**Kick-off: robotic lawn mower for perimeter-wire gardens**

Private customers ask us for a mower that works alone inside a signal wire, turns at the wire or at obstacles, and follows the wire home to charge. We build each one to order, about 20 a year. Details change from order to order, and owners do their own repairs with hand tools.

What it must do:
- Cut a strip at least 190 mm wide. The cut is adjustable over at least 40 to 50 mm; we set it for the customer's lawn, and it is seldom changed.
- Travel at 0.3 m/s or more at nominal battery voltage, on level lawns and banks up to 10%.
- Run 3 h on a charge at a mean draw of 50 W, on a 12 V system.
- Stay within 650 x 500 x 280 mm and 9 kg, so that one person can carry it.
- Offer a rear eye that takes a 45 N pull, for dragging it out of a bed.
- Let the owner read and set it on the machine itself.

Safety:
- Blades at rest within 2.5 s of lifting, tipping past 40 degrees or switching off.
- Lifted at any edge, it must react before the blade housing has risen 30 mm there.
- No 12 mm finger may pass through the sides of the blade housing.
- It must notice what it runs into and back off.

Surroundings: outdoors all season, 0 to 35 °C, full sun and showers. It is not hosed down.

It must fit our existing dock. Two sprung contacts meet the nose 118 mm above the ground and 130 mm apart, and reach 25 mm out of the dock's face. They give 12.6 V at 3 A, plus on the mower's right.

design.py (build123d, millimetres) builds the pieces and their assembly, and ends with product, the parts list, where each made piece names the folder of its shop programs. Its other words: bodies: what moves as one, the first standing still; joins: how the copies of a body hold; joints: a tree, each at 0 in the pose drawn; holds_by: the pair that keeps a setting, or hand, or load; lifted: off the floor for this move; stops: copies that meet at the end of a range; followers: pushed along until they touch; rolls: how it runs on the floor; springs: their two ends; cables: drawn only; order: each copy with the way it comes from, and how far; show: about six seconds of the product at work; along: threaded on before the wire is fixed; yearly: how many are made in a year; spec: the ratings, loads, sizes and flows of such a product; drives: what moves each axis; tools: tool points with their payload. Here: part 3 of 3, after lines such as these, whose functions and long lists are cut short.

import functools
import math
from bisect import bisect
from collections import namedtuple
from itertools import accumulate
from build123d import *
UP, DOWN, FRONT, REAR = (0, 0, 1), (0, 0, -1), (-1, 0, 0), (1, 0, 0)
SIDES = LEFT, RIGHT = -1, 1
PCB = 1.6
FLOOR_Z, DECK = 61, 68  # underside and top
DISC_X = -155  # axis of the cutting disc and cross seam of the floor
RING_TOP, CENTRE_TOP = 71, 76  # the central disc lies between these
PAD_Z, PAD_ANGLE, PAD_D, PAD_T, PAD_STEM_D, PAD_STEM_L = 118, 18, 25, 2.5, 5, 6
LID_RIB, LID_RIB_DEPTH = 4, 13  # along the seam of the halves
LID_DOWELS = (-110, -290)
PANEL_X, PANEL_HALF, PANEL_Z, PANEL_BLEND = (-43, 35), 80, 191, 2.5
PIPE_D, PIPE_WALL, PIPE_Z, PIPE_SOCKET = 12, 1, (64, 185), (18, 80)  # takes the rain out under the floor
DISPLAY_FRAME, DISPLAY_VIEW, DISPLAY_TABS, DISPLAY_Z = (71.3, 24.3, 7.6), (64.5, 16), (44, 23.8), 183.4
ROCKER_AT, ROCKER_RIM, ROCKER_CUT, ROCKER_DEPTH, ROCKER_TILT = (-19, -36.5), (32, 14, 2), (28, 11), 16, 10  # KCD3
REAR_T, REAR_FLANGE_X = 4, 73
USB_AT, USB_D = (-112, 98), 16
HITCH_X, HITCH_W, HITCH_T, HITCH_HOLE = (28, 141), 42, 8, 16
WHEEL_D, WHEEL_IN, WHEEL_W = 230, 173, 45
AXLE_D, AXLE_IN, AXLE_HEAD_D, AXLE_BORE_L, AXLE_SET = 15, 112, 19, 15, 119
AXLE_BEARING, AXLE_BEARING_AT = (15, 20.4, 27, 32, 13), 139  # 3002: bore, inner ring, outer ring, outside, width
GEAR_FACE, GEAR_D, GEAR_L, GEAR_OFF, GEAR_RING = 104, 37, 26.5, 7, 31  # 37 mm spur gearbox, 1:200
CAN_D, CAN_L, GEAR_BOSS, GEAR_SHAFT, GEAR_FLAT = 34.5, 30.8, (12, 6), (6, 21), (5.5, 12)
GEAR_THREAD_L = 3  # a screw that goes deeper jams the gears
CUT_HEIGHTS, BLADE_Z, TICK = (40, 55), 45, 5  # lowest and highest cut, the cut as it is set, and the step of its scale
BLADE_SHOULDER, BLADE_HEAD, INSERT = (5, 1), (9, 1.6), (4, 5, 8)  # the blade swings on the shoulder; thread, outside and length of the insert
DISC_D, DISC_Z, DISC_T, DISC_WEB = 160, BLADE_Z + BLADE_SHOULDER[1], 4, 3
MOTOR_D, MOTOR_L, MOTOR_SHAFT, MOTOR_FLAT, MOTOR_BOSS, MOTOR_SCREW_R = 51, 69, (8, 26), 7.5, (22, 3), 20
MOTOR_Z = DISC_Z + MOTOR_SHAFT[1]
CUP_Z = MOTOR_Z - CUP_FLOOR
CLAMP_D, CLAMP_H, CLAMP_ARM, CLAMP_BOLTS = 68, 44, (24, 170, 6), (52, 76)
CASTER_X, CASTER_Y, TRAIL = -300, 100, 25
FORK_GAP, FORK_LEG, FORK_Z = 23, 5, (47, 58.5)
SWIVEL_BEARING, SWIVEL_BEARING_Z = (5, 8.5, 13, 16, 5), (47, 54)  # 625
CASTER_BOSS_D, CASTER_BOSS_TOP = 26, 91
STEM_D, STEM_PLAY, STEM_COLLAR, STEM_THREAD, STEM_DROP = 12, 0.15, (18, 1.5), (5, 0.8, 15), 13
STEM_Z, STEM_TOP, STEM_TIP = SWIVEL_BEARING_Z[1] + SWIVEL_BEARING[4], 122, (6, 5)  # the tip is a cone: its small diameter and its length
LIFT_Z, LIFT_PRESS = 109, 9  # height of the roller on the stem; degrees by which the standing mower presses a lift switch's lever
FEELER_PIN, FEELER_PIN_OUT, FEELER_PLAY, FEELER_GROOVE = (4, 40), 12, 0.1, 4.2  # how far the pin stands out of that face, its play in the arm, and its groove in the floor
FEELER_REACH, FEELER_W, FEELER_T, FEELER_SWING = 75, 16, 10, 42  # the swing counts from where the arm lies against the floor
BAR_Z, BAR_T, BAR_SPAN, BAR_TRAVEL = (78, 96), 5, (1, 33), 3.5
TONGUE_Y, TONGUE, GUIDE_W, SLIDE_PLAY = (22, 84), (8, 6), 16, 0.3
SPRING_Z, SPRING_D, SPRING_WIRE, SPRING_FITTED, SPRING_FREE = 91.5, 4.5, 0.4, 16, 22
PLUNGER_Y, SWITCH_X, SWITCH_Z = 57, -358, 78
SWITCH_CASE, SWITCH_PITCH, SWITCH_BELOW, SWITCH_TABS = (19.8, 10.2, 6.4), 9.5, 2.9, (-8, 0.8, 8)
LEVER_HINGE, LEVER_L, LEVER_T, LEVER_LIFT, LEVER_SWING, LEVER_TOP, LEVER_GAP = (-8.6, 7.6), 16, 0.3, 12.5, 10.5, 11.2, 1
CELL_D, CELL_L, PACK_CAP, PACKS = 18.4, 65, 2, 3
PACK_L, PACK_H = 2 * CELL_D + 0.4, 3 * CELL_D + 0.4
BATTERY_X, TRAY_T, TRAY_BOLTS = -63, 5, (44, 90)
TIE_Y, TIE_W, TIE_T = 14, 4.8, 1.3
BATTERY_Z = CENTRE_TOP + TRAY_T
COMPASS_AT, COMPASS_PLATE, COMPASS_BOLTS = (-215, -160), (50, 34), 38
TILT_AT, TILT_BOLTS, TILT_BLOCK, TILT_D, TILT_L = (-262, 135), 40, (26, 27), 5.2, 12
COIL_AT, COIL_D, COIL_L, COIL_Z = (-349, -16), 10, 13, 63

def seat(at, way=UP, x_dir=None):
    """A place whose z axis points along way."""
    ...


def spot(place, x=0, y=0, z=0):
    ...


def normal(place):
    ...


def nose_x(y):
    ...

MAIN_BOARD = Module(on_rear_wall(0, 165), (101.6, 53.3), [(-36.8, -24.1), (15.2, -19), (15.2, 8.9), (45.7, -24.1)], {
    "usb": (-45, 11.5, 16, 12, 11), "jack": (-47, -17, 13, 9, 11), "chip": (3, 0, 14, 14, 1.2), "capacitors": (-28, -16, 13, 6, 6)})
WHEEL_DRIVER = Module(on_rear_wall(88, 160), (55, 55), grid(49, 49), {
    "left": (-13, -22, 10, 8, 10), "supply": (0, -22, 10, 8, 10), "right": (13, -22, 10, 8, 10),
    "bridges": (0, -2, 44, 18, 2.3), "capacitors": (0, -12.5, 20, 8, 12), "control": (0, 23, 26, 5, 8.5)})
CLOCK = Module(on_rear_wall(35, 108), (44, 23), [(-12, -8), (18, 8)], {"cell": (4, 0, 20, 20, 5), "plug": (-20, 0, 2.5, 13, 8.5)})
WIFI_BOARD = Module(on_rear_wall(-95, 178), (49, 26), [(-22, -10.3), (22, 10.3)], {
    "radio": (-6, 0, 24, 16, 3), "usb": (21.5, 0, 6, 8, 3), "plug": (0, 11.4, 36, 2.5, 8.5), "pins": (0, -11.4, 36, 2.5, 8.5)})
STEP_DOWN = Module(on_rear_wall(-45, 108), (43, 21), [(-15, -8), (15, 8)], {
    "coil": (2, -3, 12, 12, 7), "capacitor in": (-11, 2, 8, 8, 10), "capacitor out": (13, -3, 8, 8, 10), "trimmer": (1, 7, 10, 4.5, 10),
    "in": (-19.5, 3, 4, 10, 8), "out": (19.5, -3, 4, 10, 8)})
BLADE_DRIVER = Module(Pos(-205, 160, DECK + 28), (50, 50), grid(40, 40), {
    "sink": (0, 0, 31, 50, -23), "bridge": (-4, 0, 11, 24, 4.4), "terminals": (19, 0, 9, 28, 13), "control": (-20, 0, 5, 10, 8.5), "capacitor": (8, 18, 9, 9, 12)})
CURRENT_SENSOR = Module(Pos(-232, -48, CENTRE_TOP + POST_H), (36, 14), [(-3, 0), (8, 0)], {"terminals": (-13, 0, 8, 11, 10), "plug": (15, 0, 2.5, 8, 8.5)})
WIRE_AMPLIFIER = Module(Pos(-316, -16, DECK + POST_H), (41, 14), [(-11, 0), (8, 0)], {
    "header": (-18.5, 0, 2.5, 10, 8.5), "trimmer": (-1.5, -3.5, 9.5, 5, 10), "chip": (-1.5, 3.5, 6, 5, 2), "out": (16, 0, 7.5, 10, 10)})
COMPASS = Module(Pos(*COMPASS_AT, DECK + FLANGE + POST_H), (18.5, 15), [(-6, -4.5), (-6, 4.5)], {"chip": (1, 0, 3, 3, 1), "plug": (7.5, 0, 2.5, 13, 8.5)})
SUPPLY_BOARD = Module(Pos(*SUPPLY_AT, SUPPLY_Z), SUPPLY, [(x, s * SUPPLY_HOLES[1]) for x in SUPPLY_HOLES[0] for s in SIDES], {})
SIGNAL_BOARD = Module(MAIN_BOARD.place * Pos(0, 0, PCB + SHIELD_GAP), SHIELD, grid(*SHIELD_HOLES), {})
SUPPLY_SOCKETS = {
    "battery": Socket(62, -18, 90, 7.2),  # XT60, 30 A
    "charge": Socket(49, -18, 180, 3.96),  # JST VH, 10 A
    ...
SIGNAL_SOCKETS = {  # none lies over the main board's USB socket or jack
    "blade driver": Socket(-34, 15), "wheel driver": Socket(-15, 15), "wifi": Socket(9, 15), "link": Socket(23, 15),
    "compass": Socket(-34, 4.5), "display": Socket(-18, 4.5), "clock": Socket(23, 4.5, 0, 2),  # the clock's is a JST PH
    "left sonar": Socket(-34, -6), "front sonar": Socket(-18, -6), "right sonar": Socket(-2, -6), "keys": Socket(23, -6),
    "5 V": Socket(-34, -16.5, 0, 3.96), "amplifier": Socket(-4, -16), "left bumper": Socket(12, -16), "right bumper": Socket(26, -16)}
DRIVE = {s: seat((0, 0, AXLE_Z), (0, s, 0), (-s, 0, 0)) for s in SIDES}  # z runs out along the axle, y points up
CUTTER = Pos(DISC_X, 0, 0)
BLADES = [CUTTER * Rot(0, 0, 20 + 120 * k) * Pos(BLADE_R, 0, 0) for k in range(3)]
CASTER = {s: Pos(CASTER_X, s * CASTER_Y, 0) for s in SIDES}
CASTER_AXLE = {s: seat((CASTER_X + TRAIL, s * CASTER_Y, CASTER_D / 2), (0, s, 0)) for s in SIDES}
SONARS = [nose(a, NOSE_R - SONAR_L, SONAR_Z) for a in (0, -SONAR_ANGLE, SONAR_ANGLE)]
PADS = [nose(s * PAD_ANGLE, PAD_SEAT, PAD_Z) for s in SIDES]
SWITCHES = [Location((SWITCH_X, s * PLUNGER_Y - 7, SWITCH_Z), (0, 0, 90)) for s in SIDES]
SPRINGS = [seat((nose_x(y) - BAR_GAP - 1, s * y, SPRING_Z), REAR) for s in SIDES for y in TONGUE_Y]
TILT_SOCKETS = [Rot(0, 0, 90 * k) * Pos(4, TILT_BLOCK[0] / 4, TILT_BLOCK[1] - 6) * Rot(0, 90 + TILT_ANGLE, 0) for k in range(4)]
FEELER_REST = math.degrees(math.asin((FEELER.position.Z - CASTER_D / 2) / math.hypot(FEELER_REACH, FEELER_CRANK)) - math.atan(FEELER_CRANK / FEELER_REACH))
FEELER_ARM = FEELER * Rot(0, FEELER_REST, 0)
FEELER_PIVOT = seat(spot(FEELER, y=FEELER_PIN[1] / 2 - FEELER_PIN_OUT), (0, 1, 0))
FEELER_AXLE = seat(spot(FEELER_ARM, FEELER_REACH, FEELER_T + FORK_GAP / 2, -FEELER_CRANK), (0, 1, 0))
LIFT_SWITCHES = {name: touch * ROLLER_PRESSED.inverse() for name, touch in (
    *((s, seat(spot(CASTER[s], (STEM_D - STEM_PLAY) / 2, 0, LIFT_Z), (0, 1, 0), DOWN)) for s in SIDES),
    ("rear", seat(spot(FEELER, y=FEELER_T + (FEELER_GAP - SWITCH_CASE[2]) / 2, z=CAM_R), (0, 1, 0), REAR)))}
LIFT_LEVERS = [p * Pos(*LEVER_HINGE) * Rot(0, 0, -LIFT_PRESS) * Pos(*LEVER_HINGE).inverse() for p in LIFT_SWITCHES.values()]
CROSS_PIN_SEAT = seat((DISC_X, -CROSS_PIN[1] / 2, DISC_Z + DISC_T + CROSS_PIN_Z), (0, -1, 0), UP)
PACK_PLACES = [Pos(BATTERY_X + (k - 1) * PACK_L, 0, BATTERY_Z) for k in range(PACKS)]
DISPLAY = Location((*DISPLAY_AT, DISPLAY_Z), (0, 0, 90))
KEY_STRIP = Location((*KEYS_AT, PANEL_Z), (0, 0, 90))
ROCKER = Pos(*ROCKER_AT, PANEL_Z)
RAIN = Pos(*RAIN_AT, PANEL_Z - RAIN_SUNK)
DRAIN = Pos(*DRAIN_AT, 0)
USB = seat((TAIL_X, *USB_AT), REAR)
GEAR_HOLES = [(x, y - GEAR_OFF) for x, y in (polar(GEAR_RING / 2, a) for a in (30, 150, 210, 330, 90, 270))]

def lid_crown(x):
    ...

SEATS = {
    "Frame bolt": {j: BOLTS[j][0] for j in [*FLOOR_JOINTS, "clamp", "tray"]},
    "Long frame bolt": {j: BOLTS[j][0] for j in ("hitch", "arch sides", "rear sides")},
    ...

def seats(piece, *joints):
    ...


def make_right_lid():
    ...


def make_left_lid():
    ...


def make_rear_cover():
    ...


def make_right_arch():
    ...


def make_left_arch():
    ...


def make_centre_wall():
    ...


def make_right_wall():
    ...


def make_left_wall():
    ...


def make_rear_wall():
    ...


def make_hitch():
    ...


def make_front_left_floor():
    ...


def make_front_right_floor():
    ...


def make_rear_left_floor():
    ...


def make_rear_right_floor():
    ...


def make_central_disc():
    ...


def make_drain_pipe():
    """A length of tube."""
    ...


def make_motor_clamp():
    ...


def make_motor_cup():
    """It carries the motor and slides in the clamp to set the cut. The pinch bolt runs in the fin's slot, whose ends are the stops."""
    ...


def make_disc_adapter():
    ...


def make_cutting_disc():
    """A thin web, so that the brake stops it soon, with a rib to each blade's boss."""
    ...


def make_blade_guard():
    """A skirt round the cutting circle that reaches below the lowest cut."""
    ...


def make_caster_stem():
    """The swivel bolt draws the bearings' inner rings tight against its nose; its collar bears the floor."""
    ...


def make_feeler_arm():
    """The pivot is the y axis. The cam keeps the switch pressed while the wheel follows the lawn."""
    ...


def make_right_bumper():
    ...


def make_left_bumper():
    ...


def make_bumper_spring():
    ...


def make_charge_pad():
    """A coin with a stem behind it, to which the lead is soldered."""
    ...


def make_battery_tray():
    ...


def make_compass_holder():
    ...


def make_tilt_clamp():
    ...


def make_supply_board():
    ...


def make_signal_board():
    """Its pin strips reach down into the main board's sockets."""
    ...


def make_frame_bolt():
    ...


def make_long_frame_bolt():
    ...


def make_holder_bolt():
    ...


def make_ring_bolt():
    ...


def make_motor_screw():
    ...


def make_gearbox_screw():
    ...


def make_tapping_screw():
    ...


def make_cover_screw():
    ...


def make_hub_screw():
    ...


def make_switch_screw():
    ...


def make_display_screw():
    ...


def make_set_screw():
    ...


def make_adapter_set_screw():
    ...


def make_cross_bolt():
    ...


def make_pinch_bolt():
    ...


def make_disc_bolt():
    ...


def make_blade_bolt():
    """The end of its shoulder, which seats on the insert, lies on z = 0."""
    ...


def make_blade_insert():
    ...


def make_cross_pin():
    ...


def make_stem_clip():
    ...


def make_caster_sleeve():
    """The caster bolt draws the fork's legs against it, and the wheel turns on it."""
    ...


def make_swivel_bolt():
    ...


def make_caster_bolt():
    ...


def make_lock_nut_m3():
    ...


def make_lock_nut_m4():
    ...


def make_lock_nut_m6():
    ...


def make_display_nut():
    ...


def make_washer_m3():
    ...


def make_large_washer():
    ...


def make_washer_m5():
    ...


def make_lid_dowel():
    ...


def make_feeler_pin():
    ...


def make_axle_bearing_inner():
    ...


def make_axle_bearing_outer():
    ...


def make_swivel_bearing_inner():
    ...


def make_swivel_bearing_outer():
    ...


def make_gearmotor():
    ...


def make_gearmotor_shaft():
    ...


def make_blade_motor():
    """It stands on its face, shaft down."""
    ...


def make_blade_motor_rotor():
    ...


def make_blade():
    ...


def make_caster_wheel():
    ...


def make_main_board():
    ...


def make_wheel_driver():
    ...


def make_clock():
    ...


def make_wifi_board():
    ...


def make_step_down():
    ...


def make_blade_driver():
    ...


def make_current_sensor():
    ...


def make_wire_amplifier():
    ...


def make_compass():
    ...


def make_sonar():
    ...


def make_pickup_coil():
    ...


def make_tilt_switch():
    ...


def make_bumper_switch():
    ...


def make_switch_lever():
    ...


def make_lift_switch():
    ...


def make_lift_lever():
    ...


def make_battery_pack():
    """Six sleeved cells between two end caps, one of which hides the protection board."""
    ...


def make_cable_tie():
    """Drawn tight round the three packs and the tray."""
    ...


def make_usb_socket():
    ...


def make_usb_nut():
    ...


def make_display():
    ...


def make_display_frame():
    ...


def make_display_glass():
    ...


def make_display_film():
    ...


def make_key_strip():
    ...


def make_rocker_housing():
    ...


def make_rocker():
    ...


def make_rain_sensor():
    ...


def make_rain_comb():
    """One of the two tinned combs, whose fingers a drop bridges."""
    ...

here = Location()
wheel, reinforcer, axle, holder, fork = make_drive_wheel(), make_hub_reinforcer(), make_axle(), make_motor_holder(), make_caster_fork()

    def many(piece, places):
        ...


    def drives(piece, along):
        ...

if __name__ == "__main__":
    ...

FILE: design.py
    swivels = [CASTER[s] * Pos(0, 0, z) for s in SIDES for z in SWIVEL_BEARING_Z]
    small_axles = [*CASTER_AXLE.values(), FEELER_AXLE]
    assembly = Compound(children=[
        here * make_central_disc(),  # Central disc-1
        here * make_front_left_floor(),  # Front left floor-1
        here * make_front_right_floor(),  # Front right floor-1
        here * make_rear_left_floor(),  # Rear left floor-1
        here * make_rear_right_floor(),  # Rear right floor-1
        here * make_left_arch(),  # Left arch-1
        here * make_right_arch(),  # Right arch-1
        here * make_centre_wall(),  # Centre wall-1
        here * make_left_wall(),  # Left wall-1
        here * make_right_wall(),  # Right wall-1
        here * make_rear_wall(),  # Rear wall-1
        here * make_hitch(),  # Hitch-1
        here * make_left_lid(),  # Left lid-1
        here * make_right_lid(),  # Right lid-1
        here * make_rear_cover(),  # Rear cover-1
        DRAIN * Pos(0, 0, PIPE_Z[0]) * make_drain_pipe(),  # Drain pipe-1
        *many(make_lid_dowel(), [seat((x, -LID_RIB, lid_crown(x) - 8), (0, 1, 0)) for x in LID_DOWELS]),  # Lid dowel
        *drives(wheel, WHEEL_IN),  # Drive wheel
        *drives(reinforcer, AXLE_BEARING_AT + AXLE_BEARING[4]),  # Hub reinforcer
        *drives(axle, AXLE_IN),  # Axle
        *drives(holder, GEAR_FACE),  # Motor holder
        *drives(make_gearmotor(), GEAR_FACE),  # Gearmotor
        *drives(make_gearmotor_shaft(), GEAR_FACE),  # Gearmotor shaft
        *drives(make_axle_bearing_inner(), AXLE_BEARING_AT),  # Axle bearing inner
        *drives(make_axle_bearing_outer(), AXLE_BEARING_AT),  # Axle bearing outer
        Location((DISC_X, 0, CENTRE_TOP)) * make_motor_clamp(),  # Motor clamp-1
        Location((DISC_X, 0, CUP_Z)) * make_motor_cup(),  # Motor cup-1
        Location((DISC_X, 0, MOTOR_Z)) * make_blade_motor(),  # Blade motor-1
        Location((DISC_X, 0, MOTOR_Z)) * make_blade_motor_rotor(),  # Blade motor rotor-1
        Location((DISC_X, 0, DISC_Z + DISC_T)) * make_disc_adapter(),  # Disc adapter-1
        Location((DISC_X, 0, DISC_Z)) * make_cutting_disc(),  # Cutting disc-1
        *many(make_blade(), [b * Pos(0, 0, BLADE_Z) for b in BLADES]),  # Blade
        CROSS_PIN_SEAT * make_cross_pin(),  # Cross pin-1
        CUTTER * make_blade_guard(),  # Blade guard-1
        *many(fork, CASTER.values()),  # Caster fork
        *many(make_caster_stem(), [p * Pos(0, 0, STEM_Z) for p in CASTER.values()]),  # Caster stem
        *many(make_caster_sleeve(), [p * Pos(0, 0, -FORK_GAP / 2) for p in small_axles]),  # Caster sleeve
        FEELER_ARM * make_feeler_arm(),  # Feeler arm-1
        FEELER_PIVOT * Pos(0, 0, -FEELER_PIN[1] / 2) * make_feeler_pin(),  # Feeler pin-1
        *many(make_lift_switch(), LIFT_SWITCHES.values()),  # Lift switch
        *many(make_lift_lever(), LIFT_LEVERS),  # Lift lever
        *many(make_caster_wheel(), small_axles),  # Caster wheel
        *many(make_swivel_bearing_inner(), swivels),  # Swivel bearing inner
        *many(make_swivel_bearing_outer(), swivels),  # Swivel bearing outer
        here * make_left_bumper(),  # Left bumper-1
        here * make_right_bumper(),  # Right bumper-1
        *many(make_bumper_spring(), SPRINGS),  # Bumper spring
        *many(make_bumper_switch(), SWITCHES),  # Bumper switch
        *many(make_switch_lever(), SWITCHES),  # Switch lever
        *many(make_sonar(), SONARS),  # Sonar
        *many(make_charge_pad(), PADS),  # Charge pad
        Location((BATTERY_X, 0, CENTRE_TOP)) * make_battery_tray(),  # Battery tray-1
        *many(make_battery_pack(), PACK_PLACES),  # Battery pack
        *many(make_cable_tie(), [Pos(BATTERY_X, s * TIE_Y, BATTERY_Z) for s in SIDES]),  # Cable tie
        Location((*COMPASS_AT, DECK)) * make_compass_holder(),  # Compass holder-1
        Location((*TILT_AT, DECK)) * make_tilt_clamp(),  # Tilt clamp-1
        *many(make_tilt_switch(), [Pos(*TILT_AT, DECK) * p for p in TILT_SOCKETS]),  # Tilt switch
        Location((*COIL_AT, COIL_Z)) * make_pickup_coil(),  # Pickup coil-1
        SUPPLY_BOARD.place * make_supply_board(),  # Supply board-1
        SIGNAL_BOARD.place * make_signal_board(),  # Signal board-1
        MAIN_BOARD.place * make_main_board(),  # Main board-1
        WHEEL_DRIVER.place * make_wheel_driver(),  # Wheel driver-1
        CLOCK.place * make_clock(),  # Clock-1
        WIFI_BOARD.place * make_wifi_board(),  # Wifi board-1
        STEP_DOWN.place * make_step_down(),  # Step down-1
        BLADE_DRIVER.place * make_blade_driver(),  # Blade driver-1
        CURRENT_SENSOR.place * make_current_sensor(),  # Current sensor-1
        WIRE_AMPLIFIER.place * make_wire_amplifier(),  # Wire amplifier-1
        COMPASS.place * make_compass(),  # Compass-1
        USB * make_usb_socket(),  # USB socket-1
        USB * Pos(0, 0, -REAR_T - 3) * make_usb_nut(),  # USB nut-1
        DISPLAY * make_display(),  # Display-1
        DISPLAY * make_display_frame(),  # Display frame-1
        DISPLAY * make_display_glass(),  # Display glass-1
        DISPLAY * Pos(0, 0, PANEL_Z - DISPLAY_Z) * make_display_film(),  # Display film-1
        KEY_STRIP * make_key_strip(),  # Key strip-1
        ROCKER * make_rocker_housing(),  # Rocker housing-1
        ROCKER * make_rocker(),  # Rocker-1
        RAIN * make_rain_sensor(),  # Rain sensor-1
        *many(make_rain_comb(), [RAIN, RAIN * Rot(0, 0, 180)]),  # Rain comb
        *many(make_frame_bolt(), seats("Frame bolt")),  # Frame bolt
        *many(make_long_frame_bolt(), seats("Long frame bolt")),  # Long frame bolt
        *many(make_ring_bolt(), seats("Ring bolt")),  # Ring bolt
        *many(make_holder_bolt(), seats("Holder bolt")),  # Holder bolt
        *many(make_lock_nut_m3(), seats("Lock nut M3")),  # Lock nut M3
        *many(make_washer_m3(), seats("Washer M3")),  # Washer M3
        *many(make_gearbox_screw(), seats("Gearbox screw")),  # Gearbox screw
        *many(make_large_washer(), seats("Large washer")),  # Large washer
        *many(make_tapping_screw(), seats("Tapping screw")),  # Tapping screw
        *many(make_cover_screw(), seats("Cover screw")),  # Cover screw
        *many(make_switch_screw(), seats("Switch screw")),  # Switch screw
        *many(make_display_screw(), seats("Display screw")),  # Display screw
        *many(make_display_nut(), seats("Display nut")),  # Display nut
        *many(make_set_screw(), seats("Set screw")),  # Set screw
        *many(make_adapter_set_screw(), seats("Adapter set screw")),  # Adapter set screw
        *many(make_cross_bolt(), seats("Cross bolt")),  # Cross bolt
        *many(make_hub_screw(), seats("Hub screw")),  # Hub screw
        *many(make_pinch_bolt(), seats("Pinch bolt")),  # Pinch bolt
        *many(make_lock_nut_m4(), seats("Lock nut M4")),  # Lock nut M4
        *many(make_disc_bolt(), seats("Disc bolt")),  # Disc bolt
        *many(make_blade_bolt(), seats("Blade bolt")),  # Blade bolt
        *many(make_blade_insert(), seats("Blade insert")),  # Blade insert
        *many(make_motor_screw(), seats("Motor screw")),  # Motor screw
        *many(make_swivel_bolt(), seats("Swivel bolt")),  # Swivel bolt
        *many(make_washer_m5(), seats("Washer M5")),  # Washer M5
        *many(make_stem_clip(), seats("Stem clip")),  # Stem clip
        *many(make_caster_bolt(), seats("Caster bolt")),  # Caster bolt
        *many(make_lock_nut_m6(), seats("Lock nut M6")),  # Lock nut M6
    ])


def copies(piece, *joints):
    """The names of a fastener's copies at these joints."""
    owners = [j for j, places in SEATS[piece].items() for _ in places]
    return [f"{piece}-{k}" for k, j in enumerate(owners, 1) if j in joints]


def put(names, way=UP, travel=40):
    return {"put": [names] if isinstance(names, str) else names, "from": [round(v, 4) for v in way], "travel": travel}


def fit(piece, *joints, travel=22):
    """Steps that put these joints' fasteners in along their axes, one for each direction."""
    ways = {}
    for j in joints:
        for name, place in zip(copies(piece, j), SEATS[piece][j]):
            ways.setdefault(tuple(round(v, 4) for v in normal(place)), []).append(name)
    return [put(names, way, travel) for way, names in ways.items()]


def nuts(*joints, then=()):
    """Lock nuts go into their pockets before the bolts; where something stands over a pocket, then gives the rest of the way out."""
    steps = fit("Lock nut M3", *joints, travel=8)
    return [{"put": step["put"], "path": [[8 * v for v in step["from"]], *then]} for step in steps] if then else steps


def bolt(piece, joint, travel=22):
    return [*nuts(joint), *fit(piece, joint, travel=travel)]


def lead(d, finish, start, *rest, ends_on="frame"):
    """A cable from one terminal, through points, to another; a terminal is a point and the way out of it."""
    points = [Vector(start[0]), *map(Vector, rest[:-1]), Vector(rest[-1][0])]
    ways = [Vector(start[1]), *((b - a).normalized() + (c - b).normalized() for a, b, c in zip(points, points[1:], points[2:])), -Vector(rest[-1][1])]
    bodies = [*["frame"] * (len(points) - 1), ends_on]
    return {"d": d, "finish": finish + " PVC", "through": [[body, [round(v, 2) for v in p], [round(v, 3) for v in w.normalized()]] for body, p, w in zip(bodies, points, ways)]}


def terminal(place, x, y, z, way=UP):
    return spot(place, x, y, z), spot(place, *way) - place.position


def port(m, part, dx=0, dy=0):
    x, y, _, _, high = m.parts[part]
    return terminal(m.place, x + dx, y + dy, PCB + high)


def on_socket(board, socket, pin):
    row, column = divmod(pin, socket.row)
    return terminal(board.place * Location((socket.x, socket.y, PCB), (0, 0, socket.angle)), column * socket.pitch, -row * socket.pitch, 0)


def plug(name, pin=1):
    return on_socket(SUPPLY_BOARD, SUPPLY_SOCKETS[name], pin)


def signal(name, pin=1):
    return on_socket(SIGNAL_BOARD, SIGNAL_SOCKETS[name], pin)


def tag(switch, k):
    """A microswitch's common (0) or normally open (1) tag."""
    return terminal(switch, SWITCH_TABS[k], -SWITCH_BELOW - 6.4, SWITCH_CASE[2] / 2, (0, -1, 0))


def motor_tag(s, x):
    return terminal(DRIVE[s], x, 1.5 - GEAR_OFF, GEAR_FACE - GEAR_L - CAN_L - 4.5, (0, 1, 0))


def tilt_pin(k, s):
    return terminal(Pos(*TILT_AT, DECK) * TILT_SOCKETS[k], s * 1.5, 0, TILT_L + 3)


def pack(k, s, dx):
    return terminal(PACK_PLACES[k], dx, s * (CELL_L + PACK_CAP) / 2, PACK_H)


def trunk(s, lane):
    """Where a signal cable runs forward: on the left beside the battery, on the right along the arch and clear of the supply board."""
    if s == LEFT:
        y = -44 - 3.5 * lane
        return [(14, y, 148), (-60, y - 6, 146), (-165, y - 12, 132)]
    z = 149 + 3.5 * lane
    return [(40, 62, z), (0, 112, z), (-60, 127, z), (-165, 127, z)]


def slack(start, end, z):
    """A loop over the battery, forward at y = start and back at y = end, so that the rear cover can be lifted off and laid aside."""
    return [(-80, start, z), (-115, (start + end) / 2, z), (-80, end, z)]


POWER, CORE, SIGNAL = 2.6, 1.4, 3  # 1.5 mm2 wire, 0.25 mm2 wire, sheathed signal cable
COLOURS = list(enumerate(("red", "black")))
# Supply rails
#   Battery: three 3S2P packs in parallel, 11.1 V (12.6 V full), 20.4 Ah; each pack's protection board reads its own thermistor. 15 A fuse on the supply board.
#   Charge, 12.6 V 3 A: right pad through a Schottky diode to the fuse, left pad through the current sensor to ground. The diode keeps the pads dead off the dock.
#   Switched 12 V, 5.5 A, 14.5 A for a moment: from the 16 A rocker, which is the hard stop, to the 16 A drive relay and the logic fuse.
#   Drives, 12 V: from the drive relay through a 5 A fuse to the wheel driver (2 x 0.7 A, 2 x 2 A at peak torque), and a 10 A fuse to the 43 A blade driver (3.5 A, 10 A peak).
#   Logic: through a 2 A fuse to the small controller, both relay coils and the step-down module, whose 5 V the signal board shares out to every module and sensor.
# Stop loop
#   The run line, which both controllers must give, passes the four tilt switches to the drive relay's transistor, and then the three lift switches (both casters and the feeler) and the blade motor's thermal cut-out to the brake relay's. All eight are in series.
#   0.15 s after any of them opens, or at once when the rocker does, the brake relay takes the blade motor off its driver and shorts it.
#   The coasting disc's motor feeds the switched rail back through its driver. The rocker's off contact takes that voltage to a transistor, which shorts the run line, so that the relays cannot hold on.
#   A tilt switch or the rocker also drops the drive relay, which cuts both drivers. After a lift switch the wheels may still leave a hollow, until the controllers take the run line away.
#   The disc (0.0004 kg m2; 0.6 ohm, 0.027 N m an ampere) then stops in 1.2 s.
# Inputs
#   Signal board, on the main board: three sonars, wire amplifier with its coil, compass, two bumper switches, clock, display, keys, Wi-Fi board and both drivers.
#   Supply board: battery voltage, charge current, rain, the stop loop, the wheels' current by a shunt and the blade's from its driver, so that a stall is noticed; sent on by the link cable.
#   The blade motor's thermal cut-out opens before its cup softens, and so brakes the disc. There are no encoders or fans.
CABLES = [
    *[lead(POWER, c, pack(k, 1 - 2 * i, 11), (BATTERY_X + (k - 0.5) * PACK_L + 5.5, (1 - 2 * i) * 33.5, 150), pack(k + 1, 1 - 2 * i, 0)) for i, c in COLOURS for k in range(PACKS - 1)],
    lead(POWER, "red", pack(2, 1, 11), (-26, 58, 152), plug("battery", 1)),
    lead(POWER, "black", pack(2, -1, 11), (-15, -12, 152), (-30, 50, 147), plug("battery", 0)),
    *[lead(POWER, "red", plug("rocker", i), (-52 - 5 * i, 100, 148), *slack(64 - 4 * i, -36 + 4 * i, 160 - 3 * i), (-26 - 12 * i, -36.5, 153), terminal(ROCKER, 9 - 9 * i, 0, -ROCKER_DEPTH - 8, DOWN)) for i in (0, 1)],

    lead(CORE, "white", plug("off", 0), (-100, 102, 146), (-68, 84, 152), *slack(68, -44, 153), (-42, -41, 158), terminal(ROCKER, -9, 0, -ROCKER_DEPTH - 8, DOWN)),
    *[lead(POWER, c, plug("wheels", i), (-62 - 4 * i, 58 + 4 * i, 134), (14, 74 + 5 * i, 160), (48, 85 + 5 * i, 180), port(WHEEL_DRIVER, "supply", 5 * i - 2.5)) for i, c in COLOURS],
    *[lead(POWER, c, plug("blade", 2 + 3 * i), (-108, 86 - 4 * i, 138), (-165, 140 + 6 * i, 138), port(BLADE_DRIVER, "terminals", 0, 6.5 * i - 10)) for i, c in COLOURS],
    *[lead(POWER, c, plug("blade", 3 + i), (-116, 80 - 4 * i, 143), (-165, 154 + 6 * i, 142), port(BLADE_DRIVER, "terminals", 0, 3.5 + 6.5 * i)) for i, c in COLOURS],
    *[lead(POWER, c, plug("blade", i), (-112 + 5 * i, 72, 150), (-140 + 4 * i, 44, 180), terminal(CUTTER, 4 * i - 2, 19, MOTOR_Z + MOTOR_L + 3), ends_on="cutter") for i, c in COLOURS],
    *[lead(POWER, c, port(WHEEL_DRIVER, "right", 5 * i - 2.5), (48, 96 + 5 * i, 172), (18 - 24 * i, 48, 142), motor_tag(RIGHT, 22 * i - 11)) for i, c in COLOURS],
    *[lead(POWER, c, port(WHEEL_DRIVER, "left", 5 * i - 2.5), (48, 68 + 5 * i, 172), (18 - 18 * i, -26, 140), motor_tag(LEFT, 11 - 22 * i)) for i, c in COLOURS],
    lead(POWER, "red", terminal(PADS[1], 0, 0, -PAD_STEM_L, DOWN), (-310, 48, 120), (-200, 44, 126), (-80, 46, 130), plug("charge", 0)),
    lead(POWER, "black", terminal(PADS[0], 0, 0, -PAD_STEM_L, DOWN), (-320, -52, 120), (-265, -51, 118), port(CURRENT_SENSOR, "terminals", 0, -2.5)),
    lead(POWER, "black", port(CURRENT_SENSOR, "terminals", 0, 2.5), (-238, -20, 120), (-200, 47, 123), (-84, 49, 126), plug("charge", 1)),
    *[lead(CORE, c, plug("step-down", i), (-92, 118, 138 + 2 * i), (0, 98, 143 + 2 * i), (40, 20, 112 + 2 * i), (52, -62, 106 - 3 * i), port(STEP_DOWN, "in", 0, 4 * i - 2)) for i, c in COLOURS],
    *[lead(CORE, c, port(STEP_DOWN, "out", 0, 4 * i - 2), (44, -30 + 2 * i, 124), (44, -42 + 4 * i, 172), signal("5 V", i)) for i, c in COLOURS],
    lead(SIGNAL, "blue", signal("front sonar"), *trunk(LEFT, 0), (-300, -20, 122), terminal(SONARS[0], 0, 5.2, -9, DOWN)),
    lead(SIGNAL, "blue", signal("left sonar"), *trunk(LEFT, 3), (-250, -100, 124), terminal(SONARS[1], 0, 5.2, -9, DOWN)),
    lead(SIGNAL, "blue", signal("right sonar"), (44, 4, 168), *trunk(RIGHT, 2), (-262, 112, 128), terminal(SONARS[2], 0, 5.2, -9, DOWN)),
    *[lead(CORE, c, signal("left bumper", i), (40, -6, 176 - 2 * i), *trunk(LEFT, 1.8 + i / 2), (-300, -67 + 6 * i, 100), tag(SWITCHES[0], i)) for i, c in COLOURS],
    *[lead(CORE, c, signal("right bumper", i), (46, 34, 176 - 2 * i), *trunk(RIGHT, 3 + i / 2), (-240, 80, 130), (-310, 46 + 6 * i, 96), tag(SWITCHES[1], i)) for i, c in COLOURS],
    # The amplifier's header has 5 V, input and two grounds; its screw block gives the output
    *[lead(CORE, c, signal("amplifier", 2 * i), (42, -14, 174 - 2 * i), *trunk(LEFT, 0.6 + i / 2), (-310, -26 + 5 * i, 112), port(WIRE_AMPLIFIER, "header", 0, 7.6 * i - 3.8)) for i, c in COLOURS],
    lead(CORE, "green", signal("amplifier", 1), (42, -14, 170), *trunk(LEFT, 1.4), (-276, -26, 114), port(WIRE_AMPLIFIER, "out", 0, -2.5)),
    *[lead(CORE, c, port(WIRE_AMPLIFIER, "header", 0, 2.5 * i - 1.25), (COIL_AT[0] + 7, COIL_AT[1] + 4 * i - 2, 92), terminal(Pos(*COIL_AT, COIL_Z), 0, 5 * i - 2.5, COIL_L + 3)) for i, c in COLOURS],
    lead(SIGNAL, "yellow", signal("compass"), *trunk(LEFT, 4)[:2], (-180, -130, 128), port(COMPASS, "plug")),
    lead(SIGNAL, "yellow", signal("blade driver"), (44, -24, 146), *trunk(RIGHT, 1), (-214, 146, 136), port(BLADE_DRIVER, "control")),
    lead(SIGNAL, "grey", signal("link"), *trunk(RIGHT, 0)[:3], (-140, 124, 142), plug("link")),
    # Stop loop: from the board through one tilt switch after the other, and back; then through the right, the left and the rear lift switch and the blade motor's cut-out, and back
    lead(CORE, "red", plug("stop loop", 0), (-180, 72, 124), (-228, 124, 100), tilt_pin(0, -1)),
    *[lead(CORE, "red", tilt_pin(k, 1), *[spot(Pos(*TILT_AT, DECK) * Rot(0, 0, 90 * k), *p) for p in ((22, 12, 12), (11, 19, 12), (1, 26, 14))], tilt_pin(k + 1, -1)) for k in range(3)],
    lead(CORE, "black", plug("stop loop", 1), (-178, 70, 121), (-244, 98, 92), tilt_pin(3, 1)),
    lead(CORE, "red", plug("stop loop", 2), (-185, 64, 124), (-240, 96, 125), tag(LIFT_SWITCHES[RIGHT], 0)),
    lead(CORE, "red", tag(LIFT_SWITCHES[RIGHT], 1), (-254, 76, 118), (-254, 0, 138), (-254, -76, 134), tag(LIFT_SWITCHES[LEFT], 0)),
    lead(CORE, "red", tag(LIFT_SWITCHES[LEFT], 1), (-200, -102, 114), (-84, -109, 128), tag(LIFT_SWITCHES["rear"], 0)),
    lead(CORE, "red", tag(LIFT_SWITCHES["rear"], 1), (-76, -100, 132), (-190, -58, 140), (-216, 0, 140), (-172, 34, 180), terminal(CUTTER, -1.2, 22, MOTOR_Z + MOTOR_L + 3), ends_on="cutter"),
    lead(CORE, "black", plug("stop loop", 3), (-155, 66, 128), (-160, 42, 180), terminal(CUTTER, 1.2, 22, MOTOR_Z + MOTOR_L + 3), ends_on="cutter"),
    lead(SIGNAL, "grey", signal("wheel driver"), (46, 6, 140), (50, 72, 136), port(WHEEL_DRIVER, "control")),
    lead(SIGNAL, "grey", signal("clock"), (47, 23, 146), (50, 16, 114), port(CLOCK, "plug")),
    lead(SIGNAL, "grey", signal("wifi"), (48, -12, 154), (48, -76, 162), port(WIFI_BOARD, "plug")),
    lead(4, "blue", terminal(MAIN_BOARD.place, -53, 11.5, PCB + 5.5, (-1, 0, 0)), (66, -86, 144), (50, -106, 108), terminal(USB, 0, 0, -14, DOWN)),
    lead(SIGNAL, "grey", plug("current"), (-168, 52, 130), (-214, 0, 126), port(CURRENT_SENSOR, "plug")),
    *[lead(CORE, c, plug("rain", i), (-132 + 2 * i, 108, 158), *slack(76 + 2 * i, -58 - 2 * i, 168), (-12, -68 + 2.5 * i, 167), terminal(RAIN, 16.2, 2.5 * i - 1.25, -9, DOWN)) for i, c in COLOURS],
    lead(SIGNAL, "yellow", signal("display"), (0, -16, 160), *slack(-22, 22, 164), (-46, 8, 156), terminal(DISPLAY, -28.7, 6, -12, DOWN)),
    lead(SIGNAL, "green", signal("keys"), (30, 44, 166), *slack(96, 52, 172), (-3, 37, 157), terminal(KEY_STRIP, 0, -4, -16, DOWN)),
]

SIDE_NAMES = [(LEFT, "left", 1), (RIGHT, "right", 2)]
BLACK, GREEN, RED = "#23232b plastic", "#58d878 plastic", "#c8402a plastic"
PRINTS = {
    GREEN: ["Left lid", "Right lid", "Rear cover"],
    RED: ["Motor holder", "Motor clamp", "Motor cup", "Battery tray", "Compass holder", "Tilt clamp"],
    BLACK: ["Central disc", "Front left floor", "Front right floor", "Rear left floor", "Rear right floor", "Left arch", "Right arch", "Centre wall", "Left wall", "Right wall",
            "Rear wall", "Hitch", "Drive wheel", "Hub reinforcer", "Cutting disc", "Blade guard", "Caster fork", "Feeler arm", "Left bumper", "Right bumper"]}
# Black prints that the sun reaches are ASA. Those in the body's shade and the light green covers stay cooler; they are PETG, in which large plates print flat.
IN_SUN = ["Left arch", "Right arch", "Centre wall", "Left wall", "Right wall", "Rear wall", "Hitch", "Drive wheel", "Hub reinforcer", "Caster fork", "Left bumper", "Right bumper"]
AT_MOTOR = ["Motor cup", "Motor clamp"]  # ASA too, for the blade motor's heat
STANDARD = {
    "Frame bolt": "ISO10642 M3x16", "Long frame bolt": "ISO10642 M3x20", "Ring bolt": "ISO10642 M3x25", "Holder bolt": "ISO10642 M3x40", "Motor screw": "ISO10642 M4x10",
    "Gearbox screw": "ISO7380 M3x8", "Disc bolt": "ISO7380 M5x16", "Swivel bolt": "ISO7380 M5x25", "Caster bolt": "ISO7380 M6x40", "Cross bolt": "ISO7380 M4x35", "Pinch bolt": "ISO4762 M4x30",
    "Set screw": "ISO4026 M4x8", "Adapter set screw": "ISO4026 M4x10", "Tapping screw": "TAPPING 2.9x9.5", "Hub screw": "TAPPING 2.9x13", "Switch screw": "TAPPING 2.2x13",
    "Lock nut M3": "ISO10511 M3", "Lock nut M4": "ISO10511 M4", "Lock nut M6": "ISO7040 M6", "Display nut": "ISO4032 M2.5", "Blade insert": "INSERT M4x8",
    "Washer M3": "ISO7089 M3", "Washer M5": "ISO7089 M5", "Lid dowel": "ISO2338 3x8", "Stem clip": "DIN6799 9"}
SEALED_3002, SHIELDED_625 = "double-row ball bearing 3002-2RS, 15 x 32 x 13", "ball bearing 625ZZ, 5 x 16 x 5"
GEARMOTOR = "gear motor 37 mm, 12 V, 30 rpm, 1.2 N m, spur gearbox 1:200"
BLADE_MOTOR = "brushed DC motor 51 mm, 12 V 30 W, 3500 rpm, 0.095 N m, 8 mm shaft with flat and cross hole, with thermal cut-out at 75 C on the can, on leads of its own"
MICROSWITCH = "lever microswitch KW12, 20 x 10, 5 A"
ROLLER_SWITCH = "roller lever microswitch, 20 x 10, 3 A, light force 0.16 N"
LCD = "LCD module 1602 with I2C board, 16 x 2, 5 V"
MAIN_SWITCH = "sealed rocker switch KCD3, IP65, 32 x 14, 1-pole changeover, 16 A"
RAIN_PLATE = "rain sensor plate, 45 x 24"
USB_SOCKET = "USB panel socket M16 with screw cap and nut"
UNITS = {  # name as sold, material, finish, grams
    "Large washer": ("large or penny washer ISO7093 M3, 9 x 0.8, zinc steel", "mild steel", "zinc steel", 0.35),
    "Axle bearing inner": (SEALED_3002, "bearing steel 100Cr6", "steel", 13), "Axle bearing outer": (SEALED_3002, "bearing steel 100Cr6", "steel", 30),
    "Swivel bearing inner": (SHIELDED_625, "bearing steel 100Cr6", "steel", 1.4), "Swivel bearing outer": (SHIELDED_625, "bearing steel 100Cr6", "steel", 3.6),
    "Gearmotor": (GEARMOTOR, "steel", "zinc steel", 190), "Gearmotor shaft": (GEARMOTOR, "steel", "steel", 7),
    "Blade motor": (BLADE_MOTOR, "steel", "black paint", 280), "Blade motor rotor": (BLADE_MOTOR, "steel", "steel", 160),
    "Blade": ("robot mower razor blade 35 x 18 x 0.6, hardened", "stainless steel 420", "stainless steel", 2.7),
    "Blade bolt": ("shoulder screw for mower blades 5 x 1, M4 x 8, hardened, with locking patch", "alloy steel 12.9", "zinc steel", 1.6),
    "Cross pin": ("slotted spring pin ISO 8752 3 x 24, heavy duty, 6.32 kN", "spring steel", "oiled spring steel", 0.8),
    "Caster wheel": ("rubber wheel 50 x 20, plain bore 8", "rubber on PP", "grey rubber", 32),
    "Caster sleeve": ("castor axle sleeve 8 x 6.1 x 23", "mild steel", "zinc steel", 3.8),
    "Lift switch": (ROLLER_SWITCH, "pbt", "black plastic", 1.6), "Lift lever": (ROLLER_SWITCH, "stainless steel 301", "stainless steel", 0.25),
    "Bumper switch": (MICROSWITCH, "pbt", "black plastic", 1.6), "Switch lever": (MICROSWITCH, "stainless steel 301", "stainless steel", 0.15),
    "Sonar": ("ultrasonic sensor module HC-SR04, 5 V", "epoxy board with parts", "aluminium", 9),
    "Battery pack": ("lithium-ion battery pack 3S2P of 18650 cells, 11.1 V 6.8 Ah, with protection board and thermistor", "lithium-ion cells", "green plastic", 300),
    "Cable tie": ("cable tie 4.8 x 430, nylon, 220 N", "pa66", "white plastic", 2.9),
    "Tilt switch": ("ball tilt switch SW-520D", "brass", "gold", 0.6), "Pickup coil": ("ferrite inductor 150 mH, 10 x 13", "ferrite and copper", "black plastic", 4),
    "Main board": ("microcontroller board Mega 2560, 5 V", "epoxy board with parts", "#1c6e9c paint", 37),
    "Wheel driver": ("dual H-bridge MOSFET motor driver module XY-160D, 12 V 2 x 7 A, opto-isolated", "epoxy board with parts", "black paint", 32),
    "Clock": ("clock module DS1302 with coin cell, 5 V", "epoxy board with parts", "green paint", 8),
    "Wifi board": ("Wi-Fi board NodeMCU ESP8266, 5 V", "epoxy board with parts", "black paint", 9),
    "Step down": ("step-down converter module LM2596, 12 V to 5 V 3 A", "epoxy board with parts", "blue paint", 12),
    "Blade driver": ("motor driver module BTS7960, 12 V 43 A, with heat sink", "epoxy board with parts", "#1c8ac8 paint", 66),
    "Current sensor": ("current sensor module ACS712, 5 V, 5 A", "epoxy board with parts", "blue paint", 4),
    "Wire amplifier": ("amplifier module LM386, 5 V", "epoxy board with parts", "blue paint", 6),
    "Compass": ("compass module GY-271, 5 V", "epoxy board with parts", "blue paint", 2),
    "USB socket": (USB_SOCKET, "pa6", "black plastic", 14), "USB nut": (USB_SOCKET, "pa6", "black plastic", 1),
    "Display": (LCD, "epoxy board with parts", "green paint", 15), "Display frame": (LCD, "mild steel", "black paint", 8), "Display glass": (LCD, "glass", "#7a9cf0 plastic", 15),
    "Display film": ("clear self-adhesive protective film, 80 x 36 x 0.2", "pet", "clear", 0.8),
    "Key strip": ("membrane key strip, 4 keys, self-adhesive", "polyester", "#4a5478 plastic", 3.4),
    "Rocker housing": (MAIN_SWITCH, "pa66", "black plastic", 6), "Rocker": (MAIN_SWITCH, "pc", "red plastic", 1.5),
    "Rain sensor": (RAIN_PLATE, "epoxy board", "#a03050 paint", 4), "Rain comb": (RAIN_PLATE, "tinned copper", "silver", 0.15)}


def made(name, material, finish):
    return {"folder": name.lower().replace(" ", "_"), "material": material, "finish": finish}


def thread(d, pitch, start, end, male=False):
    return {"male": male, "d": d, "pitch": pitch, "from": list(start), "to": list(end)}


PIECES = {
    **{name: made(name, "ASA" if name in IN_SUN + AT_MOTOR else "PETG", finish) for finish, names in PRINTS.items() for name in names},
    **{name: made(name, "aluminium 6061-T6", "aluminium") for name in ("Axle", "Disc adapter", "Caster stem")},
    "Drain pipe": made("Drain pipe", "PVC", "grey plastic"),
    "Charge pad": made("Charge pad", "copper", "copper"),
    "Bumper spring": made("Bumper spring", "stainless steel 304", "stainless steel"),
    **{name: made(name, "FR4", "green") for name in ("Supply board", "Signal board")},
    **{name: {"bought": size} for name, size in STANDARD.items()},
    "Feeler pin": {"bought": "ISO2338 4x40", "finish": "stainless steel"},
    "Cover screw": {"bought": "TAPPING 2.9x13", "finish": "blackened steel"},
    "Display screw": {"bought": "ISO7380 M2.5x12", "finish": "blackened steel"},
    **{name: dict(zip(("bought", "material", "finish", "grams"), unit)) for name, unit in UNITS.items()}}
PIECES["Gearmotor"]["threads"] = [thread(3, 0.5, (x, y, 0), (x, y, -GEAR_THREAD_L)) for x, y in GEAR_HOLES]
PIECES["USB socket"]["threads"] = [thread(USB_D, 1, (0, 0, 0), (0, 0, -14), male=True)]
PIECES["USB nut"]["threads"] = [thread(USB_D, 1, (0, 0, 0), (0, 0, 3))]
PIECES["Blade motor"]["threads"] = [thread(4, 0.7, (s * MOTOR_SCREW_R, 0, 0), (s * MOTOR_SCREW_R, 0, 8)) for s in SIDES]
PIECES["Blade bolt"]["threads"] = [thread(INSERT[0], 0.7, (0, 0, 0), (0, 0, -INSERT[2]), male=True)]
PIECES["Cable tie"]["flexible"] = PIECES["Cross pin"]["flexible"] = True


def arch_steps(s, side, n):
    out, back = (0, s, 0), (0, -s, 0)
    return [
        {"group": f"{side} gearmotor", "steps": [
            put(f"Motor holder-{n}"), *nuts(f"holder {s}"), put([f"Gearmotor-{n}", f"Gearmotor shaft-{n}"], back), *fit("Washer M3", s, travel=30), *fit("Gearbox screw", s, travel=35),
            put(f"Axle-{n}", out), *fit("Set screw", s, travel=35)]},
        {"group": f"{side} arch", "steps": [
            put(f"{side.title()} arch-1"), put([f"Axle bearing inner-{n}", f"Axle bearing outer-{n}"], out, 70),
            *fit("Large washer", f"bearing {s}"), *fit("Tapping screw", f"bearing {s}"), put(f"@{side} gearmotor", back, 90), *fit("Holder bolt", f"holder {s}", travel=50)]},
        put(f"@{side} arch", UP, 60)]


def caster_steps(s, side, n):
    rings = [[f"Swivel bearing inner-{k}", f"Swivel bearing outer-{k}"] for k in (2 * n - 1, 2 * n)]
    return [
        {"group": f"{side} caster", "steps": [
            put(f"Caster fork-{n}"), put(rings[0], DOWN), *fit("Washer M5", f"first {s}"), *fit("Washer M5", f"second {s}"), put(rings[1]),
            put(f"Caster stem-{n}"), *fit("Swivel bolt", s, travel=70),
            {"group": f"{side} caster wheel", "steps": [put(f"Caster wheel-{n}"), put(f"Caster sleeve-{n}", (0, s, 0), 25)]},
            put(f"@{side} caster wheel", DOWN), *fit("Caster bolt", s, travel=42), *fit("Lock nut M6", s, travel=10)]},
        put(f"@{side} caster", DOWN, 65), put(f"Stem clip-{n}", (0, -s, 0), 25),
        put([f"Lift switch-{n}", f"Lift lever-{n}"], UP, 20), *fit("Switch screw", f"lift {s}")]


def wheel_steps(s, side, n):
    return [put(f"Hub reinforcer-{n}", (0, s, 0), 70), *fit("Cross bolt", s, travel=37), put(f"Drive wheel-{n}", (0, s, 0), 70), *fit("Hub screw", s, travel=50)]


def bumper_steps(s, side, n):
    return [put([f"Bumper spring-{2 * n - 1}", f"Bumper spring-{2 * n}"], FRONT, 25), put(f"{side.title()} bumper-1", FRONT, 35),
            *fit("Large washer", f"bumper {s}"), *fit("Tapping screw", f"bumper {s}"), put([f"Bumper switch-{n}", f"Switch lever-{n}"], UP, 15)]


def both(steps):
    return [step for side in SIDE_NAMES for step in steps(*side)]


ORDER = [
    put("Central disc-1"), put("Motor clamp-1"), *bolt("Frame bolt", "clamp"),
    {"group": "blade motor", "steps": [
        put("Motor cup-1"), put(["Blade motor-1", "Blade motor rotor-1"], UP, 90), *fit("Motor screw", "cup"),
        put("Disc adapter-1", DOWN, 25), put("Cross pin-1", normal(CROSS_PIN_SEAT), 30), *fit("Adapter set screw", "adapter")]},
    put("@blade motor", UP, 80), *fit("Lock nut M4", "pinch", travel=10), *fit("Pinch bolt", "pinch", travel=32),
    put("Battery tray-1"), *bolt("Frame bolt", "tray"),
    *[put(f"{end} {side} floor-1", DOWN, 50) for end in ("Rear", "Front") for side in ("left", "right")], put("Blade guard-1", DOWN), *bolt("Ring bolt", "ring", 27),
    put("Hitch-1", DOWN), *bolt("Long frame bolt", "hitch"), *both(caster_steps),
    put(["Lift switch-3", "Lift lever-3"], UP, 20), *fit("Switch screw", "lift rear"),
    {"group": "rear wall", "steps": [
        put("Rear wall-1"), *nuts("rear foot", "rear sides", then=[[-30, 0, 0]]),
        put(["Main board-1", "Wheel driver-1", "Clock-1", "Wifi board-1", "Step down-1"], FRONT), *fit("Tapping screw", "rear wall"),
        put("Signal board-1", FRONT), *fit("Tapping screw", "signal"), put("USB socket-1", REAR), put("USB nut-1", FRONT)]},
    put("@rear wall"), *fit("Frame bolt", "rear foot"),
    *both(arch_steps), *bolt("Frame bolt", "arch feet"), *bolt("Long frame bolt", "arch sides"), *fit("Long frame bolt", "rear sides"),
    {"group": "nose", "steps": [
        put("Centre wall-1"), *nuts("centre wall"), put("Sonar-1", REAR, 20), *[put(f"Charge pad-{n}", normal(p), 15) for n, p in enumerate(PADS, 1)],
        *both(bumper_steps), *fit("Switch screw", "bumper")]},
    put("@nose"), *fit("Frame bolt", "centre wall"),
    *[step for s, side, n in SIDE_NAMES for step in (
        {"group": f"{side} wall", "steps": [put(f"{side.title()} wall-1"), put(f"Sonar-{n + 1}", -normal(SONARS[n]), 20)]}, put(f"@{side} wall", UP, 90))],
    *bolt("Frame bolt", "side walls"),
    put("Compass holder-1"), *bolt("Frame bolt", "compass"), put("Compass-1"), *fit("Tapping screw", "compass"),
    {"group": "tilt clamp", "steps": [put("Tilt clamp-1"), *nuts("tilt"), *[put(f"Tilt switch-{n}", normal(p), 13) for n, p in enumerate(TILT_SOCKETS, 1)]]},
    put("@tilt clamp"), *fit("Frame bolt", "tilt"),
    put(["Pickup coil-1", "Wire amplifier-1", "Current sensor-1", "Blade driver-1", "Supply board-1", "Drain pipe-1"]),
    *fit("Tapping screw", "floor", "supply", travel=12), *both(wheel_steps),
    *[put(f"Battery pack-{k + 1}") for k in range(PACKS)], {"put": ["Cable tie-1", "Cable tie-2"], "in_place": "tied"},
    {"group": "disc", "steps": [
        put("Cutting disc-1"), *fit("Blade insert", "blades", travel=10), put([f"Blade-{k}" for k in (1, 2, 3)], DOWN, 10), *fit("Blade bolt", "blades", travel=12)]},
    put("@disc", DOWN), *fit("Disc bolt", "disc"),
    {"group": "feeler", "steps": [
        put("Caster bolt-3"), put("Caster sleeve-3", (0, -1, 0), 45), put("Caster wheel-3", (0, -1, 0), 45), put("Feeler arm-1", (0, -1, 0), 45),
        *fit("Lock nut M6", "feeler", travel=10), put("Feeler pin-1", (0, 1, 0))]},
    put("@feeler", DOWN), *fit("Large washer", "feeler"), *fit("Tapping screw", "feeler"),
    {"group": "lid", "steps": [put("Right lid-1"), put(["Lid dowel-1", "Lid dowel-2"], (0, -1, 0), 10), put("Left lid-1", (0, -1, 0), 20)]},
    put("@lid", UP, 110), *fit("Cover screw", "lid"),
    {"group": "cover", "steps": [
        put("Rear cover-1"), put(["Display-1", "Display frame-1", "Display glass-1"], DOWN), put("Display film-1"), *fit("Display screw", "display"), *fit("Display nut", "display"),
        put("Key strip-1"), put(["Rocker housing-1", "Rocker-1"]), put(["Rain sensor-1", "Rain comb-1", "Rain comb-2"], DOWN)]},
    put("@cover", UP, 80), *fit("Cover screw", "cover front", "cover corners"),
]


def hinge(name, on, moves, place, way=None, **more):
    return {"name": name, "type": "hinge", "on": on, "moves": moves, "at": list(place.position), "axis": list(way or normal(place)), **more}


product = {
    "name": "Printed perimeter-wire robot lawn mower",
    "yearly": 20,
    "pieces": PIECES,
    "bodies": {
        "frame": ["Central disc-1"],
        **{f"{side} wheel": [*(f"{p}-{n}" for p in ("Drive wheel", "Hub reinforcer", "Axle", "Gearmotor shaft", "Axle bearing inner", "Set screw", "Cross bolt")), *copies("Hub screw", s)] for s, side, n in SIDE_NAMES},
        "cutter": ["Motor cup-1", "Blade motor-1", *copies("Motor screw", "cup")],
        "disc": ["Cutting disc-1", "Disc adapter-1", "Blade motor rotor-1", "Adapter set screw-1", "Cross pin-1", *copies("Disc bolt", "disc"),
                 *copies("Blade bolt", "blades"), *copies("Blade insert", "blades")],
        **{f"blade {k}": [f"Blade-{k}"] for k in (1, 2, 3)},
        **{f"{side} stem": [*(f"{p}-{n}" for p in ("Caster stem", "Stem clip", "Swivel bolt")), f"Swivel bearing inner-{2 * n - 1}", f"Swivel bearing inner-{2 * n}",
                            *copies("Washer M5", f"first {s}", f"second {s}")] for s, side, n in SIDE_NAMES},
        **{f"{side} lift lever": [f"Lift lever-{n}"] for s, side, n in SIDE_NAMES},
        **{f"{side} fork": [f"Caster fork-{n}", f"Caster sleeve-{n}", f"Swivel bearing outer-{2 * n - 1}", f"Swivel bearing outer-{2 * n}", f"Caster bolt-{n}", f"Lock nut M6-{n}"] for s, side, n in SIDE_NAMES},
        **{f"{side} caster": [f"Caster wheel-{n}"] for s, side, n in SIDE_NAMES},
        "feeler": ["Feeler arm-1", "Caster sleeve-3", "Caster bolt-3", "Lock nut M6-3"],
        "feeler wheel": ["Caster wheel-3"],
        "rear lift lever": ["Lift lever-3"],
        **{f"{side} bar": [f"{side.title()} bumper-1", *copies("Large washer", f"bumper {s}"), *copies("Tapping screw", f"bumper {s}")] for s, side, n in SIDE_NAMES},
        **{f"{side} lever": [f"Switch lever-{n}"] for s, side, n in SIDE_NAMES},
        "rocker": ["Rocker-1"]},
    # Set screws, cross bolts, disc and swivel bolts, gearbox and motor screws and display nuts go in with a threadlocker that is safe on plastics (Loctite 425); the seams of floor and walls,
    # the rocker's rim and the keys' slot are closed with hot melt, against splashes only. Neither is listed as a join
    "joins": [
        ["Left lid-1", "Right lid-1", "glue"], *[[f"Lid dowel-{k}", "Right lid-1", "glue"] for k in (1, 2)],
        *[[f"Axle bearing outer-{n}", f"{side.title()} arch-1", "press"] for s, side, n in SIDE_NAMES],
        *[[f"Swivel bearing outer-{k}", f"Caster fork-{(k + 1) // 2}", "press"] for k in (1, 2, 3, 4)],
        ["Cross pin-1", "Disc adapter-1", "press"], *[[f"Blade insert-{k}", "Cutting disc-1", "press"] for k in (1, 2, 3)],
        ["Drain pipe-1", "Rear left floor-1", "glue"],
        *[[f"Sonar-{k}", f"{wall} wall-1", "glue"] for k, wall in enumerate(("Centre", "Left", "Right"), 1)],
        *[[f"Charge pad-{n}", "Centre wall-1", "glue"] for n in (1, 2)], *[[f"Tilt switch-{n}", "Tilt clamp-1", "glue"] for n in (1, 2, 3, 4)],
        ["Pickup coil-1", "Front left floor-1", "glue"], ["Key strip-1", "Rear cover-1", "glue"], ["Rain sensor-1", "Rear cover-1", "glue"], ["Rocker housing-1", "Rear cover-1", "snap"],
        *[[f"Cable tie-{n}", held, "tie"] for n in (1, 2) for held in ("Battery tray-1", "Battery pack-1", f"Battery pack-{PACKS}")],
        ["Display film-1", "Rear cover-1", "glue"],
        *[[f"Rain comb-{n}", "Rain sensor-1", "glue"] for n in (1, 2)]],  # the combs are the plate's own etched copper

    "joints": [
        *[hinge(f"{side} drive", "frame", f"{side} wheel", DRIVE[s] * Pos(0, 0, WHEEL_IN + WHEEL_W / 2), (0, -1, 0)) for s, side, n in SIDE_NAMES],
        {"name": "cutting height", "type": "slide", "on": "frame", "moves": "cutter", "at": [DISC_X, 0, CENTRE_TOP + CLAMP_H / 2], "axis": list(UP),
         "range": [z - BLADE_Z for z in CUT_HEIGHTS], "holds_by": ["Motor clamp-1", "Motor cup-1"]},
        hinge("cutting disc", "cutter", "disc", CUTTER * Pos(0, 0, DISC_Z)),
        *[hinge(f"blade pivot {k}", "disc", f"blade {k}", b * Pos(0, 0, BLADE_Z)) for k, b in enumerate(BLADES, 1)],
        *[{"name": f"{side} caster drop", "type": "slide", "on": "frame", "moves": f"{side} stem", "at": [CASTER_X, s * CASTER_Y, (FLOOR_Z + CASTER_BOSS_TOP) / 2],
           "axis": list(DOWN), "range": [0, STEM_DROP], "holds_by": "load", "lifted": True} for s, side, n in SIDE_NAMES],
        *[hinge(f"{side} lift switch", "frame", f"{side} lift lever", LIFT_SWITCHES[s] * Pos(*LEVER_HINGE, SWITCH_CASE[2] / 2), -normal(LIFT_SWITCHES[s]), range=[-LIFT_PRESS, LEVER_SWING - LIFT_PRESS])
          for s, side in zip(LIFT_SWITCHES, ("left", "right", "rear"))],
        hinge("feeler drop", "frame", "feeler", FEELER_PIVOT, range=[-FEELER_REST, FEELER_SWING - FEELER_REST], holds_by="load", lifted=True),
        hinge("feeler wheel", "feeler", "feeler wheel", FEELER_AXLE, (0, -1, 0)),
        *[hinge(f"{side} swivel", f"{side} stem", f"{side} fork", CASTER[s] * Pos(0, 0, SWIVEL_BEARING_Z[1])) for s, side, n in SIDE_NAMES],
        *[hinge(f"{side} caster wheel", f"{side} fork", f"{side} caster", CASTER_AXLE[s], (0, -1, 0)) for s, side, n in SIDE_NAMES],
        *[{"name": f"{side} bumper", "type": "slide", "on": "frame", "moves": f"{side} bar", "at": [nose_x(PLUNGER_Y), s * PLUNGER_Y, BAR_Z[0] + TONGUE[1] / 2],
           "axis": list(REAR), "range": [0, BAR_TRAVEL]} for s, side, n in SIDE_NAMES],
        *[hinge(f"{side} switch", "frame", f"{side} lever", SWITCHES[n - 1] * Pos(*LEVER_HINGE, SWITCH_CASE[2] / 2), DOWN, range=[0, LEVER_SWING]) for s, side, n in SIDE_NAMES],
        hinge("main switch", "frame", "rocker", ROCKER * Pos(0, 0, 1), (0, 1, 0), range=[0, 2 * ROCKER_TILT], holds_by=["Rocker housing-1", "Rocker-1"])],
    "stops": [
        *[{"joint": "cutting height", "at": z - BLADE_Z, "between": ["Motor cup-1", "Pinch bolt-1"]} for z in CUT_HEIGHTS],
        *[{"joint": "feeler drop", "at": angle - FEELER_REST, "between": ["Feeler arm-1", "Rear left floor-1"]} for angle in (0, FEELER_SWING)],
        *[stop for s, side, n in SIDE_NAMES for stop in (
            {"joint": f"{side} caster drop", "at": 0, "between": [f"Caster stem-{n}", f"Front {side} floor-1"]},
            {"joint": f"{side} caster drop", "at": STEM_DROP, "between": [f"Stem clip-{n}", f"Front {side} floor-1"]},
            {"joint": f"{side} bumper", "at": 0, "between": [copies("Large washer", f"bumper {s}")[0], "Centre wall-1"]},
            {"joint": f"{side} bumper", "at": BAR_TRAVEL, "between": [f"{side.title()} bumper-1", "Centre wall-1"]})]],
    "followers": [
        *[follower for s, side, n in SIDE_NAMES for follower in (
            {"joint": f"{side} switch", "between": [f"Switch lever-{n}", f"{side.title()} bumper-1"], "toward": -1},
            {"joint": f"{side} lift switch", "between": [f"Lift lever-{n}", f"Caster stem-{n}"], "toward": -1})],
        {"joint": "rear lift switch", "between": ["Lift lever-3", "Feeler arm-1"], "toward": -1}],
    "springs": [{"copy": f"Bumper spring-{k + 1}", "from": [("left bar", "right bar")[k // 2], list(p.position)], "to": ["frame", list(spot(p, z=SPRING_FITTED))]} for k, p in enumerate(SPRINGS)],
    # Figures at 12 V; at 11.1 V speed and peak are 8% less. The blade motor is braked by shorting it, and no drive has a holding brake.
    "drives": [
        *[{"joint": f"{side} drive", "by": [f"Gearmotor-{n}", f"Gearmotor shaft-{n}"], "rated": 1.2, "peak": 2.5, "speed": 180, "brake": False} for s, side, n in SIDE_NAMES],
        {"joint": "cutting disc", "by": ["Blade motor-1", "Blade motor rotor-1"], "rated": 0.095, "peak": 0.27, "speed": 21000, "brake": False}],
    "tools": [{"on": "Cutting disc-1", "at": [DISC_X, 0, BLADE_Z], "payload_kg": 0}],
    "rolls": {"along": list(FRONT), "wheels": [*([f"{side} drive", f"Drive wheel-{n}"] for s, side, n in SIDE_NAMES), *([f"{side} caster wheel", f"Caster wheel-{n}"] for s, side, n in SIDE_NAMES),
                                               ["feeler wheel", "Caster wheel-3"]]},
    "cables": CABLES,
    "order": ORDER,
    "show": [
        {"move": {"main switch": 2 * ROCKER_TILT}, "seconds": 0.4},
        {"move": {"roll": 600, "cutting disc": 2880}, "seconds": 2, "steady": True},
        {"move": {"left bumper": BAR_TRAVEL, "right bumper": BAR_TRAVEL, "cutting disc": 3240}, "seconds": 0.3},
        {"move": {"left bumper": 0, "right bumper": 0, "roll": 400, "left swivel": 180, "right swivel": 180, "cutting disc": 4680}, "seconds": 1.2},
        {"move": {"roll": 1000, "left swivel": 360, "right swivel": 360, "cutting disc": 7560}, "seconds": 2, "steady": True}],
    "spec": {"grams": 7200, "volts": 12, "watts": 50, "run_hours": 3, "loads": [
        {"on": "Hitch-1", "newtons": 45, "way": list(REAR), "at": [HITCH_X[1], 0, FLOOR_Z - HITCH_T / 2]},  # both wheels at their peak torque
        *[{"joint": f"{side} drive", "newton_metres": 2.5} for s, side, n in SIDE_NAMES]]},
}
